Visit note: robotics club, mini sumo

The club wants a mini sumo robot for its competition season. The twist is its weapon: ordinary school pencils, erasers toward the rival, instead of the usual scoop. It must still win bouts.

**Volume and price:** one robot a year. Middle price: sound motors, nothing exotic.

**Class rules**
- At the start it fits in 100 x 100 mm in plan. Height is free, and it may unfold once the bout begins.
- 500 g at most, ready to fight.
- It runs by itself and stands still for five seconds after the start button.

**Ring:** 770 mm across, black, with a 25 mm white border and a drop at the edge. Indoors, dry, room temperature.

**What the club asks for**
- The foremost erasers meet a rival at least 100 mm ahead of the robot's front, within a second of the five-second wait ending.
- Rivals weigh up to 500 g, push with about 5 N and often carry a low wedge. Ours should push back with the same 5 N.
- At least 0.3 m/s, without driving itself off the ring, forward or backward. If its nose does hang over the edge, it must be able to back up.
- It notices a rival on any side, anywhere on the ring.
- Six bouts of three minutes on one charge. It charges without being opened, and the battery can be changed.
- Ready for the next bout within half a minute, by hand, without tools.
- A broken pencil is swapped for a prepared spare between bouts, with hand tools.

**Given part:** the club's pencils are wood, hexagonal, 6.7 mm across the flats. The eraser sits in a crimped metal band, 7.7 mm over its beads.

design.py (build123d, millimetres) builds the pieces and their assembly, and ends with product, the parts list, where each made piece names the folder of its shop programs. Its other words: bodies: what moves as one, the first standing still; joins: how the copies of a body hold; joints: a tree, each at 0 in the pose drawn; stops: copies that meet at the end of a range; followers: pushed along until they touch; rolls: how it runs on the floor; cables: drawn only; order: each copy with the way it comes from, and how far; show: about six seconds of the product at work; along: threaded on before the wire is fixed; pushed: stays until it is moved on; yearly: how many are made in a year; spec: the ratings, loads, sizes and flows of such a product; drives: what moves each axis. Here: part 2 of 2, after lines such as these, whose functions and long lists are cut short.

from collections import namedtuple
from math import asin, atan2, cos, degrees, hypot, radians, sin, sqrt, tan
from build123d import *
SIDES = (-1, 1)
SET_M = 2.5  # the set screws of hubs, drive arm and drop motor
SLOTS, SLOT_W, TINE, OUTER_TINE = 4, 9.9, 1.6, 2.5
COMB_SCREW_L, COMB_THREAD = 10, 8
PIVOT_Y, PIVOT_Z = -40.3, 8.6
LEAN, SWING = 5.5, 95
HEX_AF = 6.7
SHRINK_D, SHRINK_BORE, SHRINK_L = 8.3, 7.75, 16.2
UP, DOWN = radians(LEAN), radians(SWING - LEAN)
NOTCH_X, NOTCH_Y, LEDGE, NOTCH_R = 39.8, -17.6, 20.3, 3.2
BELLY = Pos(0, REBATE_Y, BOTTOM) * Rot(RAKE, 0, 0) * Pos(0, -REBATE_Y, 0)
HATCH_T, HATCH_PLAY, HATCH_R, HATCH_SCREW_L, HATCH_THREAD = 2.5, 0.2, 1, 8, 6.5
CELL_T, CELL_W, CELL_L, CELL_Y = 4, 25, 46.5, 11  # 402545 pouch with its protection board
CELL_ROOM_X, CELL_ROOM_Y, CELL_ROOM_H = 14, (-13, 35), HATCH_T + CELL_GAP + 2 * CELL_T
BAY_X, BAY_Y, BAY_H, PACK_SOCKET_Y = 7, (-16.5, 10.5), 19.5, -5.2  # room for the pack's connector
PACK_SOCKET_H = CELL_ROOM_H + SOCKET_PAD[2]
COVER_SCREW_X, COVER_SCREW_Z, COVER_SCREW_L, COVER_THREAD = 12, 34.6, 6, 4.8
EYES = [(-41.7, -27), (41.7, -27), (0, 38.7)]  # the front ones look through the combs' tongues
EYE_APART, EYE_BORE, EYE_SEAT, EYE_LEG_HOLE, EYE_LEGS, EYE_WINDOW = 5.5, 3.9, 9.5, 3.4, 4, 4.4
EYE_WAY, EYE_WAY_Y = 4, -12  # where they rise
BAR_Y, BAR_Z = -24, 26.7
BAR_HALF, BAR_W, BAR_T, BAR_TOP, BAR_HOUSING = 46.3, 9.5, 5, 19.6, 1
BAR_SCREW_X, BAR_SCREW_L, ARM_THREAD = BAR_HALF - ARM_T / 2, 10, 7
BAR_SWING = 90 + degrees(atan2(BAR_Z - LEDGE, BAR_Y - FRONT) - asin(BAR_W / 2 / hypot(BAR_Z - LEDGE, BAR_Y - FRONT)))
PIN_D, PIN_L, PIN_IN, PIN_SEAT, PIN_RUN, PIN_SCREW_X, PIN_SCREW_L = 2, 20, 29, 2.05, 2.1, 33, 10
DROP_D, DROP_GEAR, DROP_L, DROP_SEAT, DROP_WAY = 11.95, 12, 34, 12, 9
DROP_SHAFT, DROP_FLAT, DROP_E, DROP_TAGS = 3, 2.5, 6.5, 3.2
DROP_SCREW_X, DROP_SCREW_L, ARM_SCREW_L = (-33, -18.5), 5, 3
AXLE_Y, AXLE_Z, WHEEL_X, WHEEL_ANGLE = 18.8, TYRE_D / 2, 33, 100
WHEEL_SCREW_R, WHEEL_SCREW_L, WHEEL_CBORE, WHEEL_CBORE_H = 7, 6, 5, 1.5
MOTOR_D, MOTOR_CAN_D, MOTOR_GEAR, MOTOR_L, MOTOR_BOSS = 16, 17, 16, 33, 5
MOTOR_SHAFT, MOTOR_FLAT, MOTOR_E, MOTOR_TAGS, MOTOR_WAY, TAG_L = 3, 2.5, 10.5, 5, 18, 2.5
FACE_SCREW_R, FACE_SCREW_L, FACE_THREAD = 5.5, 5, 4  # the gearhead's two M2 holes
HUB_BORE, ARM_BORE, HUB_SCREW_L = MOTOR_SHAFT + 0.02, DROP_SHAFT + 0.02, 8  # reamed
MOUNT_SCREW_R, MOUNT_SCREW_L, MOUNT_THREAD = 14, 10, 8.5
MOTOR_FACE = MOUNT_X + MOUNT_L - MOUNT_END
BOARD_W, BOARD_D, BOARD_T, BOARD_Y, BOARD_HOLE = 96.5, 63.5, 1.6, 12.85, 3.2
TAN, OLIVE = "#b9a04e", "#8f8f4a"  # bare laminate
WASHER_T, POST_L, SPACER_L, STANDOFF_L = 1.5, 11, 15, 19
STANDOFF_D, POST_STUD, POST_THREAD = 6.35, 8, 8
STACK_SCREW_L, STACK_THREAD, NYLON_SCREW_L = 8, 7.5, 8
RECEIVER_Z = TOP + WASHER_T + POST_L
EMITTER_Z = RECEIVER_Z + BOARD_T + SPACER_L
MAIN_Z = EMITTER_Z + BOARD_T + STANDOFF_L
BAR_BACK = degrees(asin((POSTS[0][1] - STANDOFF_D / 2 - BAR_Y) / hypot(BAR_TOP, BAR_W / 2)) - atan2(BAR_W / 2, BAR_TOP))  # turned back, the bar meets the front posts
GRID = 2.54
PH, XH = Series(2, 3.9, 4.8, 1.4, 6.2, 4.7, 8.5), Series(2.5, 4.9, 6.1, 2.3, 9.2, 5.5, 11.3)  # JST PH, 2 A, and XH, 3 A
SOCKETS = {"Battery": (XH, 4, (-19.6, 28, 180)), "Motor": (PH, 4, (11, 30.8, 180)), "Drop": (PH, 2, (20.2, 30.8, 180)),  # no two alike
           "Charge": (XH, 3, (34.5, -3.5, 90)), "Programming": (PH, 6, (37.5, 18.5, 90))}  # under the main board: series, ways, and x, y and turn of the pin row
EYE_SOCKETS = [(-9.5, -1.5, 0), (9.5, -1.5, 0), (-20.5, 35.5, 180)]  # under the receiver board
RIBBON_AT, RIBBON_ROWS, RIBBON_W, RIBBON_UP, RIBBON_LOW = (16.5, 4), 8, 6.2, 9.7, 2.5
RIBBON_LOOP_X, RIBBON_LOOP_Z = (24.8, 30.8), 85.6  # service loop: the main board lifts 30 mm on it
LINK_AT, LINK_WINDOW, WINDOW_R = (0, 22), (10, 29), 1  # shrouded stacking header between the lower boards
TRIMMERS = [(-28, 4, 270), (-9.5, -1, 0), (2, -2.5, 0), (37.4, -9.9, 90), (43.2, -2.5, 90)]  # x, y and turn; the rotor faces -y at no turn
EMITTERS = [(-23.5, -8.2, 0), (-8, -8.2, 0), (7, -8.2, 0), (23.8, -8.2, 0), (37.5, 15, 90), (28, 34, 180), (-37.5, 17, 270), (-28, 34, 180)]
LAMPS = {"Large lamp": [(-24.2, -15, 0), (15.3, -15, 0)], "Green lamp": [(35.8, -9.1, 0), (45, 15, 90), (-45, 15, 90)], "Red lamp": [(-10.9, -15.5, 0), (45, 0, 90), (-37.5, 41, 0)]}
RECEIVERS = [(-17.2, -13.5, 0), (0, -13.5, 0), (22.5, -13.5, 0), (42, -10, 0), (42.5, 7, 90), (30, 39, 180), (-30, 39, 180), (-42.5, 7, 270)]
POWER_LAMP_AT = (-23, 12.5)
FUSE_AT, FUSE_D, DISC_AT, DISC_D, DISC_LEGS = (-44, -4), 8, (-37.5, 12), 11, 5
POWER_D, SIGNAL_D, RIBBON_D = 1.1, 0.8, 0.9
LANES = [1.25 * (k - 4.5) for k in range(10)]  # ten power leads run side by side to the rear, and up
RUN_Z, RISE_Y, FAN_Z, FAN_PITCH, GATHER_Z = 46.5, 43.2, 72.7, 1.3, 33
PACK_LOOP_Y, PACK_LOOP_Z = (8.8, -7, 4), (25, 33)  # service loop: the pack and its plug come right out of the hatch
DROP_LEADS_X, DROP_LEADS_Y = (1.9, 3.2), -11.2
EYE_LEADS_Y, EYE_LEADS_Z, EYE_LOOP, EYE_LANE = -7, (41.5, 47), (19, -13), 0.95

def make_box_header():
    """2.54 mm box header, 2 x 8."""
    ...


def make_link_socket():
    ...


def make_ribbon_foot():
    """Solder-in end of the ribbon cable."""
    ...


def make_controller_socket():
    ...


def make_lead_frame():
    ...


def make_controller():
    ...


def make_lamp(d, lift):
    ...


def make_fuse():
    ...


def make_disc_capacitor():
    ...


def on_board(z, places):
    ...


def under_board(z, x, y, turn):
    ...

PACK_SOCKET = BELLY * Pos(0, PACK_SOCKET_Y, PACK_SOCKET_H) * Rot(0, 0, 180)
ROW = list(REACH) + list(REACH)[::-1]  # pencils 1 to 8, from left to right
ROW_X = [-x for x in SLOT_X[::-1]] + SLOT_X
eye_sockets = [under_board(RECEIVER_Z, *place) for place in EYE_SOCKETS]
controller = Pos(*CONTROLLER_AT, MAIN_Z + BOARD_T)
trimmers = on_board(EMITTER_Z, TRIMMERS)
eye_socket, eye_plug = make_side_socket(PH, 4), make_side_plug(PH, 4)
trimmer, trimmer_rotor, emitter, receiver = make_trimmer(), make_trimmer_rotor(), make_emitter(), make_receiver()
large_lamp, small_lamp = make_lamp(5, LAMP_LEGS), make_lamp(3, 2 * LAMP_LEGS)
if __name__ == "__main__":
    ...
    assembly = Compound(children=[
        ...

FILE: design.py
        Pos(*RIBBON_AT, EMITTER_Z + BOARD_T) * make_ribbon_foot(),  # Ribbon foot-1
        Pos(*LINK_AT, RECEIVER_Z + BOARD_T) * make_link_socket(),  # Link socket-1
        Pos(*LINK_AT, EMITTER_Z) * Rot(180, 0, 0) * make_box_header(),  # Link header-1
        *[at * eye_socket for at in eye_sockets],  # Sensor socket
        *[at * eye_plug for at in eye_sockets],  # Sensor plug
        controller * make_controller_socket(),  # Controller socket-1
        controller * make_controller(),  # Controller-1
        controller * make_lead_frame(),  # Lead frame-1
        Pos(*FUSE_AT, MAIN_Z + BOARD_T) * Rot(0, 0, 90) * make_fuse(),  # Fuse-1
        Pos(*DISC_AT, MAIN_Z + BOARD_T) * Rot(0, 0, 90) * make_disc_capacitor(),  # Disc capacitor-1
        *[at * trimmer for at in trimmers],  # Trimmer
        *[at * trimmer_rotor for at in trimmers],  # Trimmer rotor
        *[at * emitter for at in on_board(EMITTER_Z, EMITTERS)],  # Emitter
        *[at * receiver for at in on_board(RECEIVER_Z, RECEIVERS)],  # Receiver
        *[at * large_lamp for at in on_board(RECEIVER_Z, LAMPS["Large lamp"])],  # Large lamp
        *[at * small_lamp for at in on_board(RECEIVER_Z, LAMPS["Green lamp"])],  # Green lamp
        *[at * small_lamp for at in on_board(RECEIVER_Z, LAMPS["Red lamp"])],  # Red lamp
        Pos(*POWER_LAMP_AT, MAIN_Z + BOARD_T) * make_lamp(3, 1),  # Power lamp-1
    ])


def copies(name, *numbers):
    return [f"{name}-{n}" for n in numbers]


def put(names, way, travel):
    return {"put": [names] if isinstance(names, str) else names, "from": list(way), "travel": travel}


def made(name, material, finish):
    return {name: {"folder": name.lower().replace(" ", "_"), "material": material, "finish": finish}}


def bought(name, material, finish, grams, **more):
    return {"bought": name, "material": material, "finish": finish, "grams": grams, **more}


def wire(d, colour, *corners):
    """A lead along straight runs, bent round each corner at three diameters."""
    points = [Vector(c) for c in corners]
    ways = [(b - a).normalized() for a, b in zip(points, points[1:])]
    through = [(points[0], ways[0])]
    for corner, before, after in zip(points[1:], ways, ways[1:]):
        cut = 3 * d * tan(radians(before.get_angle(after)) / 2)
        through += [(corner - before * cut, before), (corner + after * cut, after)]
    through.append((points[-1], ways[-1]))
    return {"d": d, "finish": f"{colour} plastic", "through": [["chassis", list(p), list(w)] for p, w in through]}


def pin_row(place, series, ways, y):
    """Where the leads meet a side-entry connector, from left to right."""
    return sorted(tuple((place * Pos((k - (ways - 1) / 2) * series.pitch, y, series.high / 2)).position) for k in range(ways))


def pack_leads():
    """From the cells' boards to the socket on top of the pack: minus, middle tap and thermistor from the lower cell, middle tap and plus from the upper.
    A cell's thermistor returns to that cell's minus, so the upper one's lead is cut back and sleeved."""
    pins, end, level = [(k - 1.5) * XH.pitch for k in range(4)], CELL_Y - CELL_L / 2, PACK_SOCKET_H + XH.high / 2
    low, front, back = CELL_ROOM_H - 1.5 * CELL_T, end - 3.1, PACK_SOCKET_Y - XH.back
    lower = [[(x, end, low), (x, front, low), (x, front, level), (x, back, level)] for x in (*pins[:2], pins[3])]
    upper = [[(x, end + 1, CELL_ROOM_H), (x, end + 1, level), (x, back, level)] for x in pins[1:3]]
    return [wire(1, colour, *[(BELLY * Pos(p)).position for p in way]) for way, colour in zip(lower + upper, ("black", "blue", "yellow", "blue", "red"))]


def power_leads():
    """From the pack's plug and the motors up the wire way, back under the receiver board, up the notch, and into the plugs under the main board."""
    mouths = [p for series, ways, place in list(SOCKETS.values())[:3] for p in pin_row(under_board(MAIN_Z, *place), series, ways, -series.out)]
    (rear, front, out), (low, high), tag_x = PACK_LOOP_Y, PACK_LOOP_Z, MOTOR_FACE - MOTOR_L - TAG_L / 2
    starts = [[p, (p[0], rear, p[2]), (x, rear, low), (x, front, low), (x, front, high), (x, out, high), (x, out, RUN_Z), (lane, out + 8, RUN_Z)]
              for p, x, lane in zip(pin_row(PACK_SOCKET, XH, 4, -XH.out), LANES[3:], LANES)]
    starts += [[(s * tag_x, y, AXLE_Z), (s * tag_x, y, GATHER_Z), (lane, y, RUN_Z)]
               for (s, y), lane in zip([(s, AXLE_Y + t * MOTOR_TAGS) for s in SIDES for t in SIDES], LANES[4:])]
    starts += [[(DROP_L - NOTCH_X + 2, BAR_Y, BAR_Z + t * DROP_TAGS), (x, DROP_LEADS_Y, BAR_Z + t * DROP_TAGS), (x, DROP_LEADS_Y, RUN_Z), (x, 0, RUN_Z), (lane, out + 4, RUN_Z)]
               for x, t, lane in zip(DROP_LEADS_X, (1, -1), LANES[8:])]
    leads = []
    for k, (start, mouth, colour) in enumerate(zip(starts, mouths, ("black", "blue", "red", "yellow", "orange", "brown", "green", "grey", "white", "white"))):
        lane, fan = LANES[k], FAN_Z + FAN_PITCH * (k if mouth[0] < 0 else len(LANES) - 1 - k)
        leads.append(wire(POWER_D, colour, *start, (lane, RISE_Y, RUN_Z), (lane, RISE_Y, fan), (mouth[0], RISE_Y, fan), (mouth[0], RISE_Y, mouth[2]), mouth))
    return leads


def sensor_leads():
    """From each lamp's and phototransistor's legs up through the body, and round a loop of slack into the plugs under the receiver board."""
    tips, (low, high), leads = EYE_SEAT + EYE_LEGS, EYE_LEADS_Z, []
    for (x, y), place, colours in zip(EYES, EYE_SOCKETS, (("blue", "white"), ("yellow", "white"), ("green", "white"))):
        legs = [x + (a * EYE_APART + b * GRID) / 2 for a in SIDES for b in SIDES]
        for k, (leg, mouth) in enumerate(zip(legs, pin_row(under_board(RECEIVER_Z, *place), PH, 4, -PH.out))):
            pin, face, z = mouth
            if x:
                s, lane, duct = x / abs(x), EYE_LANE * (k if x < 0 else 3 - k), tips + 3 * SIGNAL_D
                behind, turn, ahead = EYE_LEADS_Y - lane, s * (EYE_LOOP[0] + lane), EYE_LOOP[1] - lane
                way = [(leg, y, duct), (leg, EYE_WAY_Y, duct), (leg, EYE_WAY_Y, low), (leg - 4 * s, behind, high), (turn, behind, z), (turn, ahead, z), (pin, ahead, z)]
            else:
                level = low + EYE_LANE * (k - 1)
                way = [(leg, y, level), (leg - 4, face, level), (pin, face + 3, level), (pin, face + 3, z)]
            leads.append(wire(SIGNAL_D, colours[k % 2], (leg, y, tips), *way, mouth))
    return leads


def ribbon_cores():
    """The ribbon loops out to the right between its plug and its foot."""
    top, low, x, (near, far) = MAIN_Z - RIBBON_UP, EMITTER_Z + BOARD_T + RIBBON_LOW, RIBBON_AT[0] + RIBBON_W / 2, RIBBON_LOOP_X
    loop = [(x, top), (near, top), (near, RIBBON_LOOP_Z), (far, RIBBON_LOOP_Z), (far, low), (x, low)]
    return [wire(RIBBON_D, "light grey", *[(u, RIBBON_AT[1] + (k - RIBBON_ROWS + 0.5) * GRID / 2, z) for u, z in loop]) for k in range(2 * RIBBON_ROWS)]


def pencil_parts(n):
    """Shaft, sleeve, bush, ferrule, eraser and shrink sleeve of pencil n."""
    return [f"{ROW[n - 1]} pencil-{1 + (n > SLOTS)}", *[f"{name}-{n}" for name in ("Root sleeve", "Pivot bush", "Ferrule", "Eraser", "Shrink sleeve")]]


def pencil_joins(n):
    wood, sleeve, bush, ferrule, eraser, shrink = pencil_parts(n)
    return [[sleeve, wood, "glue"], [bush, wood, "glue"], [ferrule, wood, "crimp"], [eraser, ferrule, "crimp"], [shrink, ferrule, "crimp"]]


def pencil_group(n):
    wood, sleeve, bush, ferrule, eraser, shrink = pencil_parts(n)
    up = Vector(0, sin(UP), cos(UP))
    return {"group": f"pencil {n}", "steps": [{"put": [wood]}, put(ferrule, up, 12), put(eraser, up, 10), put(sleeve, -up, 12), put(bush, (-1, 0, 0), 12), put(shrink, up, 20)]}


def comb_group(k, name, s):
    row = range(1 + SLOTS * (k - 1), 1 + SLOTS * k)
    return {"group": name.lower(), "steps": [{"put": [f"{name}-1"]}, put(f"Stop rod-{k}", (-s, 0, 0), 50),
                                             *[put(f"@pencil {n}", (0, sin(UP), cos(UP)), 20) for n in row], put(f"Pivot rod-{k}", (-s, 0, 0), 50)]}


def wheel_steps(k, s):
    out, flat = (s, 0, 0), (0, -sin(radians(WHEEL_ANGLE)), s * cos(radians(WHEEL_ANGLE)))
    return [{"group": f"drive {k}", "steps": [{"put": [f"Motor mount-{k}"]}, put([f"Drive motor-{k}", f"Drive shaft-{k}"], (-s, 0, 0), 35),
                                              put(copies("Motor screw", 2 * k - 1, 2 * k), out, 8)]},
            put(f"@drive {k}", out, 25), put(copies("Mount screw", 2 * k - 1, 2 * k), out, 25),
            put(f"Hub-{k}", out, 12), put(f"Hub set screw-{k}", flat, 10),
            {"group": f"wheel {k}", "steps": [{"put": [f"Rim-{k}"]}, put(f"Tyre-{k}", out, 30)]}, put(f"@wheel {k}", out, 35),
            put(copies("Wheel screw", 2 * k - 1, 2 * k), out, 10)]


PENCILS = range(1, 2 * SLOTS + 1)
ABOVE, BELOW, LEFT, RIGHT, AHEAD, BEHIND = (0, 0, 1), (0, 0, -1), (-1, 0, 0), (1, 0, 0), (0, -1, 0), (0, 1, 0)
UNDER = -Plane(BELLY).z_dir
FOUR = (1, 2, 3, 4)
DRIVE_MOTOR = "spur gear motor 16 mm with a 17 x 17 mm coreless motor, 76:1, ball bearings, 7.4 V, 160 rpm, 0.07 N m, stall 0.7 A"
DROP_MOTOR = "planetary gear motor 12 mm, 7.2 V, 7:1, 1500 rpm, 0.005 N m, stall 0.6 A"
CONTROLLER = "microcontroller ATmega32A, DIP-40, 5 V"
TRIMMER = "cermet trimmer 9.5 mm square, side adjust, 0.5 W"
ORANGE = "#d9661f"
HEADERS = [f"{name} header-1" for name in (*SOCKETS, "Ribbon")]
TOP_PARTS = ["Controller socket-1", "Fuse-1", "Disc capacitor-1", "Power lamp-1"]
TRIMMER_COPIES = range(1, len(TRIMMERS) + 1)
ALL_EMITTERS = copies("Emitter", *range(1, len(EMITTERS) + 1))
EDGE_PARTS = [copy for name, places in {"Receiver": RECEIVERS, **LAMPS}.items() for copy in copies(name, *range(1, len(places) + 1))]


def side_entry(series, ways, colour, grams):
    return bought(f"side-entry connector {series.pitch:g} mm, {ways} ways, {2 if series == PH else 3} A", "pa6", f"{colour} plastic", grams)


def standoff_threads(length):
    return [{"male": True, "d": 3, "pitch": 0.5, "from": [0, 0, 0], "to": [0, 0, -POST_STUD]},
            {"male": False, "d": 3, "pitch": 0.5, "from": [0, 0, length], "to": [0, 0, length - POST_THREAD]}]


def pencils_at(angle):
    return {f"pencil {n}": angle for n in PENCILS}


def knocked(bar):
    """The bar at this angle, and each pencil where the bar's leading edge has pushed it; it meets the short ones on their clear sleeves."""
    edge = Vector(0, -BAR_W / 2, BAR_TOP).rotate(Axis.X, bar) + Vector(0, BAR_Y - PIVOT_Y, BAR_Z - PIVOT_Z)
    lean = {n: degrees(asin((SHRINK_D if ROW[n - 1] == "Outer" else HEX_AF) / 2 / edge.length) - atan2(edge.Y, edge.Z)) for n in PENCILS}
    return {"drop bar": bar, **{f"pencil {n}": round(max(0, LEAN + angle + 0.3), 1) for n, angle in lean.items()}}


product = {
    "name": "Pencil mini sumo robot",
    "yearly": 1,
    "pieces": {
        **made("Body", "ABS", "black plastic"),
        **made("Front cover", "ABS", "black plastic"),
        **made("Battery hatch", "ABS", "black plastic"),
        **made("Left comb", "acetal (POM)", "black plastic"),
        **made("Right comb", "acetal (POM)", "black plastic"),
        **made("Pivot rod", "brass C360", "brass"),
        **made("Stop rod", "aluminium 6061-T6", "aluminium"),
        **made("Outer pencil", "cedar", "#f0b418 paint"),
        **made("Long pencil", "cedar", "#f0b418 paint"),
        **made("Middle pencil", "cedar", "#f0b418 paint"),
        **made("Inner pencil", "cedar", "#f0b418 paint"),
        **made("Root sleeve", "brass C360", "brass"),
        **made("Pivot bush", "brass C360", "brass"),
        **made("Drop bar", "acetal (POM)", "black plastic"),
        **made("Drive arm", "aluminium 6061-T6", "black anodised aluminium"),
        **made("Idle arm", "acetal (POM)", "black plastic"),
        **made("Bar pin", "brass C360", "brass"),
        **made("Motor mount", "aluminium 6061-T6", "aluminium"),
        **made("Hub", "aluminium 6061-T6", "aluminium"),
        **made("Rim", "ABS", "black plastic"),
        **made("Light shield", "ABS", "black plastic"),
        **made("Blinker", "ABS", "black plastic"),
        **made("Receiver board", "FR4", f"{OLIVE} plastic"),
        **made("Emitter board", "FR4", f"{OLIVE} plastic"),
        **made("Main board", "FR4", f"{TAN} plastic"),
        "Ferrule": bought("pencil ferrule 7.2 x 14.5", "aluminium", "aluminium", 0.25),
        "Eraser": bought("pencil eraser plug 6.6 x 11", "rubber", "#ee8f68 rubber", 0.55),
        "Shrink sleeve": bought("clear heat-shrink tube 9.5 mm, 16 long", "polyolefin", "clear", 0.1, flexible=True),
        "Tyre": bought("soft silicone tyre 49.6 x 28, hollow, 17.5 g at most", "silicone", "black rubber", 17.5),
        "Drive motor": bought(DRIVE_MOTOR, "steel and brass", "steel", 36.5,
                              threads=[{"male": False, "d": 2, "pitch": 0.4, "from": [s * FACE_SCREW_R, 0, 0], "to": [s * FACE_SCREW_R, 0, -FACE_THREAD]} for s in SIDES]),
        "Drive shaft": bought(DRIVE_MOTOR, "steel C45", "steel", 0.8),
        "Drop motor": bought(DROP_MOTOR, "steel", "steel", 14),
        "Drop shaft": bought(DROP_MOTOR, "steel C45", "steel", 0.6),
        "Cell": bought("lithium polymer pouch cell 402545, 3.7 V, 450 mAh, 10 C, with protection board and thermistor", "foil pouch, lithium polymer", "silver foil", 11),
        "Cell pad": bought("self-adhesive foam pad 20 x 36 x 1.5", "foam", "black foam", 0.15),
        "Socket pad": bought("double-sided foam tape pad 12 x 10 x 1.5", "foam", "black foam", 0.04),
        "Shield pad": bought("double-sided foam tape pad 10 x 6 x 1.5", "foam", "black foam", 0.02),
        "Edge lamp": {"bought": "LED 3", "finish": "red plastic"},
        "Edge phototransistor": bought("phototransistor 3 mm, visible light", "epoxy", "clear", 0.15),
        "Washer": bought("plastic washer M3, 3.2 x 7.5 x 1.5, nylon", "pa6", "#e6e8d8 plastic", 0.06),
        "Post": bought(f"round standoff M3 x {POST_L}, male-female, outside 6.35, nylon", "pa6", "#e6e8d8 plastic", 0.4, threads=standoff_threads(POST_L)),
        "Spacer": bought(f"round standoff M3 x {SPACER_L}, male-female, outside 6.35, nylon", "pa6", "#e6e8d8 plastic", 0.54, threads=standoff_threads(SPACER_L)),
        "Standoff": bought("round standoff M3 x 19, outside 6.35, tapped through, nylon", "pa6", "#e6e8d8 plastic", 0.55,
                           threads=[{"male": False, "d": 3, "pitch": 0.5, "from": [0, 0, 0], "to": [0, 0, STANDOFF_L]}]),
        "Nylon screw": bought(f"slotted pan head screw M3 x {NYLON_SCREW_L}, nylon", "pa6", "#e6e8d8 plastic", 0.1,
                              threads=[{"male": True, "d": 3, "pitch": 0.5, "from": [0, 0, 0], "to": [0, 0, -NYLON_SCREW_L]}]),
        "Stack screw": {"bought": f"ISO7045 M3x{STACK_SCREW_L}", "finish": "zinc steel"},
        "Cover screw": {"bought": f"ISO7045 M2x{COVER_SCREW_L}", "finish": "zinc steel"},
        "Comb screw": {"bought": f"ISO10642 M2.5x{COMB_SCREW_L}", "finish": "blackened steel"},
        "Hatch screw": {"bought": f"ISO10642 M2.5x{HATCH_SCREW_L}", "finish": "blackened steel"},
        "Bar screw": {"bought": f"ISO7380 M2.5x{BAR_SCREW_L}", "finish": "blackened steel"},
        "Mount screw": {"bought": f"ISO10642 M3x{MOUNT_SCREW_L}", "finish": "blackened steel"},
        # Screws that go into metal (gearhead, wheel, hub, drive arm) have a nylon locking patch; the others lock in their plastic threads
        "Motor screw": {"bought": f"ISO10642 M2x{FACE_SCREW_L}", "finish": "blackened steel"},
        "Wheel screw": {"bought": f"ISO7380 M2.5x{WHEEL_SCREW_L}", "finish": "blackened steel"},
        "Arm set screw": {"bought": f"ISO4026 M{SET_M}x{ARM_SCREW_L}", "finish": "blackened steel"},
        "Drop motor set screw": {"bought": f"ISO4026 M{SET_M}x{DROP_SCREW_L}", "finish": "blackened steel"},
        "Hub set screw": {"bought": f"ISO4026 M{SET_M}x{HUB_SCREW_L}", "finish": "blackened steel"},
        "Pin set screw": {"bought": f"ISO4026 M3x{PIN_SCREW_L}", "finish": "blackened steel"},
        "Controller socket": bought("IC socket DIP-40, 15.24 mm", "pbt", "black plastic", 2.5),
        "Controller": bought(CONTROLLER, "epoxy", "#26282a plastic", 4.5),
        "Lead frame": bought(CONTROLLER, "copper", "tin", 1.7),
        "Fuse": bought("resettable polymer fuse, radial, 16 V, holds 2 A, trips at 3.8 A", "epoxy", "#e8b818 plastic", 0.4),
        "Disc capacitor": bought("ceramic disc capacitor 100 nF, 11 mm", "ceramic", "#3f86e0 plastic", 0.7),
        "Trimmer": bought(TRIMMER, "pbt", "#2a70b0 plastic", 0.75),
        "Trimmer rotor": bought(TRIMMER, "pa6", "white plastic", 0.03),
        "Emitter": bought("infrared emitter 5 mm, 940 nm, 100 mA", "epoxy", "#15151f plastic", 0.3),
        "Receiver": bought("infrared receiver module 38 kHz, 5 V, side view", "epoxy", "#15151f plastic", 0.35),
        "Large lamp": bought("indicator LED, green, T-1 3/4, 20 mA", "epoxy", "#a4cc3c plastic", 0.3),
        "Green lamp": bought("indicator LED, green, T-1, 20 mA", "epoxy", "#a4cc3c plastic", 0.1),
        "Red lamp": bought("indicator LED, red, T-1, 20 mA", "epoxy", "#c0281e plastic", 0.1),
        "Power lamp": bought("power LED, red, T-1, 20 mA", "epoxy", "#c0281e plastic", 0.1),
        # Each plug is named with its socket as one unit, but pulls off; its contacts are clicked in once the leads are through the body
        "Motor header": side_entry(PH, 4, ORANGE, 0.3),
        "Motor plug": side_entry(PH, 4, ORANGE, 0.2),
        "Drop header": side_entry(PH, 2, ORANGE, 0.2),
        "Drop plug": side_entry(PH, 2, ORANGE, 0.1),
        "Battery header": side_entry(XH, 4, ORANGE, 0.6),
        "Battery plug": side_entry(XH, 4, ORANGE, 0.4),
        "Charge header": side_entry(XH, 3, ORANGE, 0.5),
        "Programming header": side_entry(PH, 6, ORANGE, 0.45),
        "Sensor socket": side_entry(PH, 4, "black", 0.3),
        "Sensor plug": side_entry(PH, 4, "black", 0.2),
        "Pack socket": bought("wire-to-wire connector 2.5 mm, 4 ways, 3 A", "pa6", "white plastic", 0.6),
        "Pack plug": bought("wire-to-wire connector 2.5 mm, 4 ways, 3 A", "pa6", "white plastic", 0.4),
        "Ribbon header": bought("ribbon connector 2x8, 2.54 mm, box header and plug", "pbt", "#6fa8d8 plastic", 1.7),
        "Ribbon plug": bought("ribbon connector 2x8, 2.54 mm, box header and plug", "pbt", "#d8d8d0 plastic", 1.5),
        "Ribbon foot": bought("ribbon transition connector 2x8, 2.54 mm, solder-in", "pbt", "#d8d8d0 plastic", 1.1),
        "Link socket": bought("board stacking connector 2x8, 2.54 mm, 15 mm, shrouded and keyed", "pbt", "black plastic", 1.9),
        "Link header": bought("board stacking connector 2x8, 2.54 mm, 15 mm, shrouded and keyed", "pbt", "black plastic", 1.7),
    },
    "bodies": {
        "chassis": ["Body-1"],
        **{f"{side} wheel": [f"{name}-{k}" for name in ("Drive shaft", "Hub", "Hub set screw", "Rim", "Tyre")] + copies("Wheel screw", 2 * k - 1, 2 * k)
           for k, side in ((1, "left"), (2, "right"))},
        "drop bar": ["Drop bar-1", "Drop shaft-1", "Drive arm-1", "Arm set screw-1", "Idle arm-1", *copies("Bar screw", 1, 2)],
        **{f"pencil {n}": pencil_parts(n) for n in PENCILS},
    },
    "joins": [
        *[join for n in PENCILS for join in pencil_joins(n)],
        *[[f"Tyre-{k}", f"Rim-{k}", "press"] for k in (1, 2)],  # stretched on
        ["Cell-2", "Cell-1", "glue"], *[["Socket pad-1", face, "glue"] for face in ("Cell-1", "Pack socket-1")], ["Cell pad-1", "Battery hatch-1", "glue"],  # tape; the pack itself lies free in its room
        *[[pad, face, "glue"] for pad in copies("Shield pad", *FOUR) for face in ("Emitter board-1", "Light shield-1")],
        *[[f"Blinker-{k}", "Light shield-1", "glue"] for k in (1, 2)],
        *[[f"{name}-{k}", "Body-1", "glue"] for name in ("Edge lamp", "Edge phototransistor") for k in (1, 2, 3)],
        *[[name, "Main board-1", "solder"] for name in (*HEADERS, *TOP_PARTS)],
        *[[name, "Emitter board-1", "solder"] for name in ("Ribbon foot-1", "Link header-1", *copies("Trimmer", *TRIMMER_COPIES), *ALL_EMITTERS)],
        *[[name, "Receiver board-1", "solder"] for name in (*copies("Sensor socket", 1, 2, 3), "Link socket-1", *EDGE_PARTS)],
        ["Lead frame-1", "Controller socket-1", "press"],  # sprung contacts grip the legs, and the chip pulls out
    ],
    "joints": [
        *[{"name": f"{side} wheel", "type": "hinge", "on": "chassis", "moves": f"{side} wheel", "at": [s * WHEEL_X, AXLE_Y, AXLE_Z], "axis": [1, 0, 0]}
          for s, side in zip(SIDES, ("left", "right"))],
        {"name": "drop bar", "type": "hinge", "on": "chassis", "moves": "drop bar", "at": [0, BAR_Y, BAR_Z], "axis": [1, 0, 0], "range": [-BAR_BACK, BAR_SWING]},
        # The pencils swing freely: leaning back or lying, each rests on the stop rod by its own weight
        *[{"name": f"pencil {n}", "type": "hinge", "on": "chassis", "moves": f"pencil {n}", "at": [x, PIVOT_Y, PIVOT_Z], "axis": [1, 0, 0], "range": [0, SWING]}
          for n, x in zip(PENCILS, ROW_X)],
    ],
    "stops": [
        {"joint": "drop bar", "at": -BAR_BACK, "between": ["Drop bar-1", "Post-1"]},
        {"joint": "drop bar", "at": BAR_SWING, "between": ["Drive arm-1", "Body-1"]},
        *[{"joint": f"pencil {n}", "at": at, "between": [pencil_parts(n)[part], f"Stop rod-{1 + (n > SLOTS)}"]} for n in PENCILS for at, part in ((0, 1), (SWING, 0))],
    ],
    # The bar pushes each pencil past its balance, and the pencil falls the rest of the way
    "followers": [{"joint": f"pencil {n}", "between": [pencil_parts(n)[0], "Drop bar-1"], "pushed": True} for n in PENCILS],
    "drives": [
        {"joint": "left wheel", "by": ["Drive motor-1", "Drive shaft-1"], "rated": 0.07, "peak": 0.15, "speed": 960},
        {"joint": "right wheel", "by": ["Drive motor-2", "Drive shaft-2"], "rated": 0.07, "peak": 0.15, "speed": 960},
        # Driven forward only; turned back by hand, the bar stays up by the gearhead's drag
        {"joint": "drop bar", "by": ["Drop motor-1", "Drop shaft-1"], "rated": 0.005, "peak": 0.018, "speed": 9000},
    ],
    "rolls": {"along": [0, -1, 0], "wheels": [["left wheel", "Tyre-1"], ["right wheel", "Tyre-2"]]},
    # Rails
    #   7.4 V (6.6 to 8.4), 0.8 A running and 2.1 A at most: two protected cells in series (4.5 A), through the pack's and the battery plug (3 A),
    #   the resettable fuse and the main switch's MOSFET (6.7 A), which also stops the robot; at 2.1 A a spent pack still gives 5.5 V
    #   the charging socket takes the pack behind the fuse, and the cells' middle tap
    #   5 V, 0.3 A mean and 0.48 A peak with every emitter at full: the low-drop regulator on the main board (0.4 A, 0.7 A peak, from 5.4 V), down the ribbon
    #   to the emitter board and on by the stacking header to the receiver board
    # Drivers and inputs
    #   left and right drive motor: a bridge each of the DRV8848 (4 to 18 V, 1 A), which limits them to 0.49 A, 2.5 W when blocked;
    #   by the orange and brown, and the green and grey leads
    #   drop motor, 0.6 A at stall for under a second: a low-side MOSFET with a flyback diode and a resettable fuse of its own, by the white leads
    #   the thermistor of the cell at the pack's minus (yellow lead) and the pack's voltage: analogue inputs; a hot or spent pack puts the bridges to sleep
    #   three edge sensors: four leads each to the receiver board, then by header and ribbon to the controller's analogue inputs
    #   eight opponent receivers: by header and ribbon to the controller, which keys the left and the right emitters in turn to get a bearing
    #   the start button is on the main board
    "cables": [*pack_leads(), *power_leads(), *sensor_leads(), *ribbon_cores()],
    "order": [
        {"put": ["Body-1"]},
        put([*copies("Edge lamp", 1, 2, 3), *copies("Edge phototransistor", 1, 2, 3)], BELOW, 15),
        put(["Drop motor-1", "Drop shaft-1"], LEFT, 50), put(copies("Drop motor set screw", 1, 2), ABOVE, 10),
        put("Front cover-1", AHEAD, 22), put(copies("Cover screw", 1, 2), AHEAD, 10),
        put("Drive arm-1", LEFT, 12), put("Arm set screw-1", AHEAD, 10),
        put("Bar pin-1", RIGHT, 22), put("Pin set screw-1", ABOVE, 14), put("Idle arm-1", RIGHT, 12),
        put("Drop bar-1", ABOVE, 10), put(copies("Bar screw", 1, 2), ABOVE, 14),
        *[pencil_group(n) for n in PENCILS],
        comb_group(1, "Left comb", -1), put("@left comb", AHEAD, 20), put(copies("Comb screw", 1, 2), BELOW, 12),
        comb_group(2, "Right comb", 1), put("@right comb", AHEAD, 35), put(copies("Comb screw", 3, 4), BELOW, 12),
        *wheel_steps(1, -1), *wheel_steps(2, 1),
        {"group": "receivers", "steps": [{"put": ["Receiver board-1"]}, put(["Link socket-1", *EDGE_PARTS], ABOVE, 15), put(copies("Sensor socket", 1, 2, 3), BELOW, 10)]},
        {"group": "shield", "steps": [{"put": ["Light shield-1"]}, put(copies("Blinker", 1, 2), BELOW, 5), put(copies("Shield pad", *FOUR), ABOVE, 5)]},
        {"group": "emitters", "steps": [{"put": ["Emitter board-1"]}, put("Link header-1", BELOW, 15), put(["Ribbon foot-1", *ALL_EMITTERS], ABOVE, 10),
                                        *[put([f"Trimmer-{k}", f"Trimmer rotor-{k}"], ABOVE, 12) for k in TRIMMER_COPIES],
                                        put(copies("Standoff", *FOUR), ABOVE, 10), put(copies("Nylon screw", *FOUR), BELOW, 10), put("@shield", BELOW, 12)]},
        {"group": "controller", "steps": [{"put": ["Main board-1"]}, put(HEADERS, BELOW, 10), put(TOP_PARTS, ABOVE, 20), put(["Controller-1", "Lead frame-1"], ABOVE, 10),
                                          put("Ribbon plug-1", BELOW, 8)]},  # the ribbon is plugged in with the board held 25 mm above its standoffs
        put(copies("Washer", *FOUR), ABOVE, 15), put(copies("Post", *FOUR), ABOVE, 15), put("@receivers", ABOVE, 90), put(copies("Spacer", *FOUR), ABOVE, 15),
        *[{"put": [f"Sensor plug-{k}"], "path": [[0, -18.5, 0], [0, 0, 10], [s * 50, 0, 0]]} for k, s in zip((1, 2), SIDES)], put("Sensor plug-3", BEHIND, 10),
        put("@emitters", ABOVE, 80), put(copies("Stack screw", *FOUR), ABOVE, 15),
        put("@controller", ABOVE, 25), put(copies("Nylon screw", 5, 6, 7, 8), ABOVE, 10),
        put(["Motor plug-1", "Drop plug-1", "Battery plug-1"], BEHIND, 7),
        {"group": "pack", "steps": [{"put": ["Cell-1"]}, put("Cell-2", UNDER, 5), put("Socket pad-1", -UNDER, 5), put("Pack socket-1", -UNDER, 5), put("Pack plug-1", Plane(BELLY).y_dir, 7)]},
        {"group": "hatch", "steps": [{"put": ["Battery hatch-1"]}, put("Cell pad-1", -UNDER, 5)]},
        put("@pack", UNDER, 22), put("@hatch", UNDER, 10), put(copies("Hatch screw", *FOUR), UNDER, 12),
    ],
    "show": [
        {"move": knocked(11), "seconds": 0.4},
        *[{"move": knocked(bar), "seconds": 0.15, "steady": True} for bar in (14, 24, 34, 44)],
        {"move": {"drop bar": BAR_SWING, **pencils_at(SWING)}, "seconds": 0.5, "steady": True},
        {"move": {"roll": 160}, "seconds": 1.5},
        {"move": {"roll": 0}, "seconds": 1.5},
        {"move": {"drop bar": 0}, "seconds": 0.6},  # the operator raises the bar, and then the pencils
        {"move": pencils_at(0), "seconds": 0.9},
    ],
    "spec": {"grams": 495, "size": [97.5, 93.6, 134.3], "volts": 7.4},
}
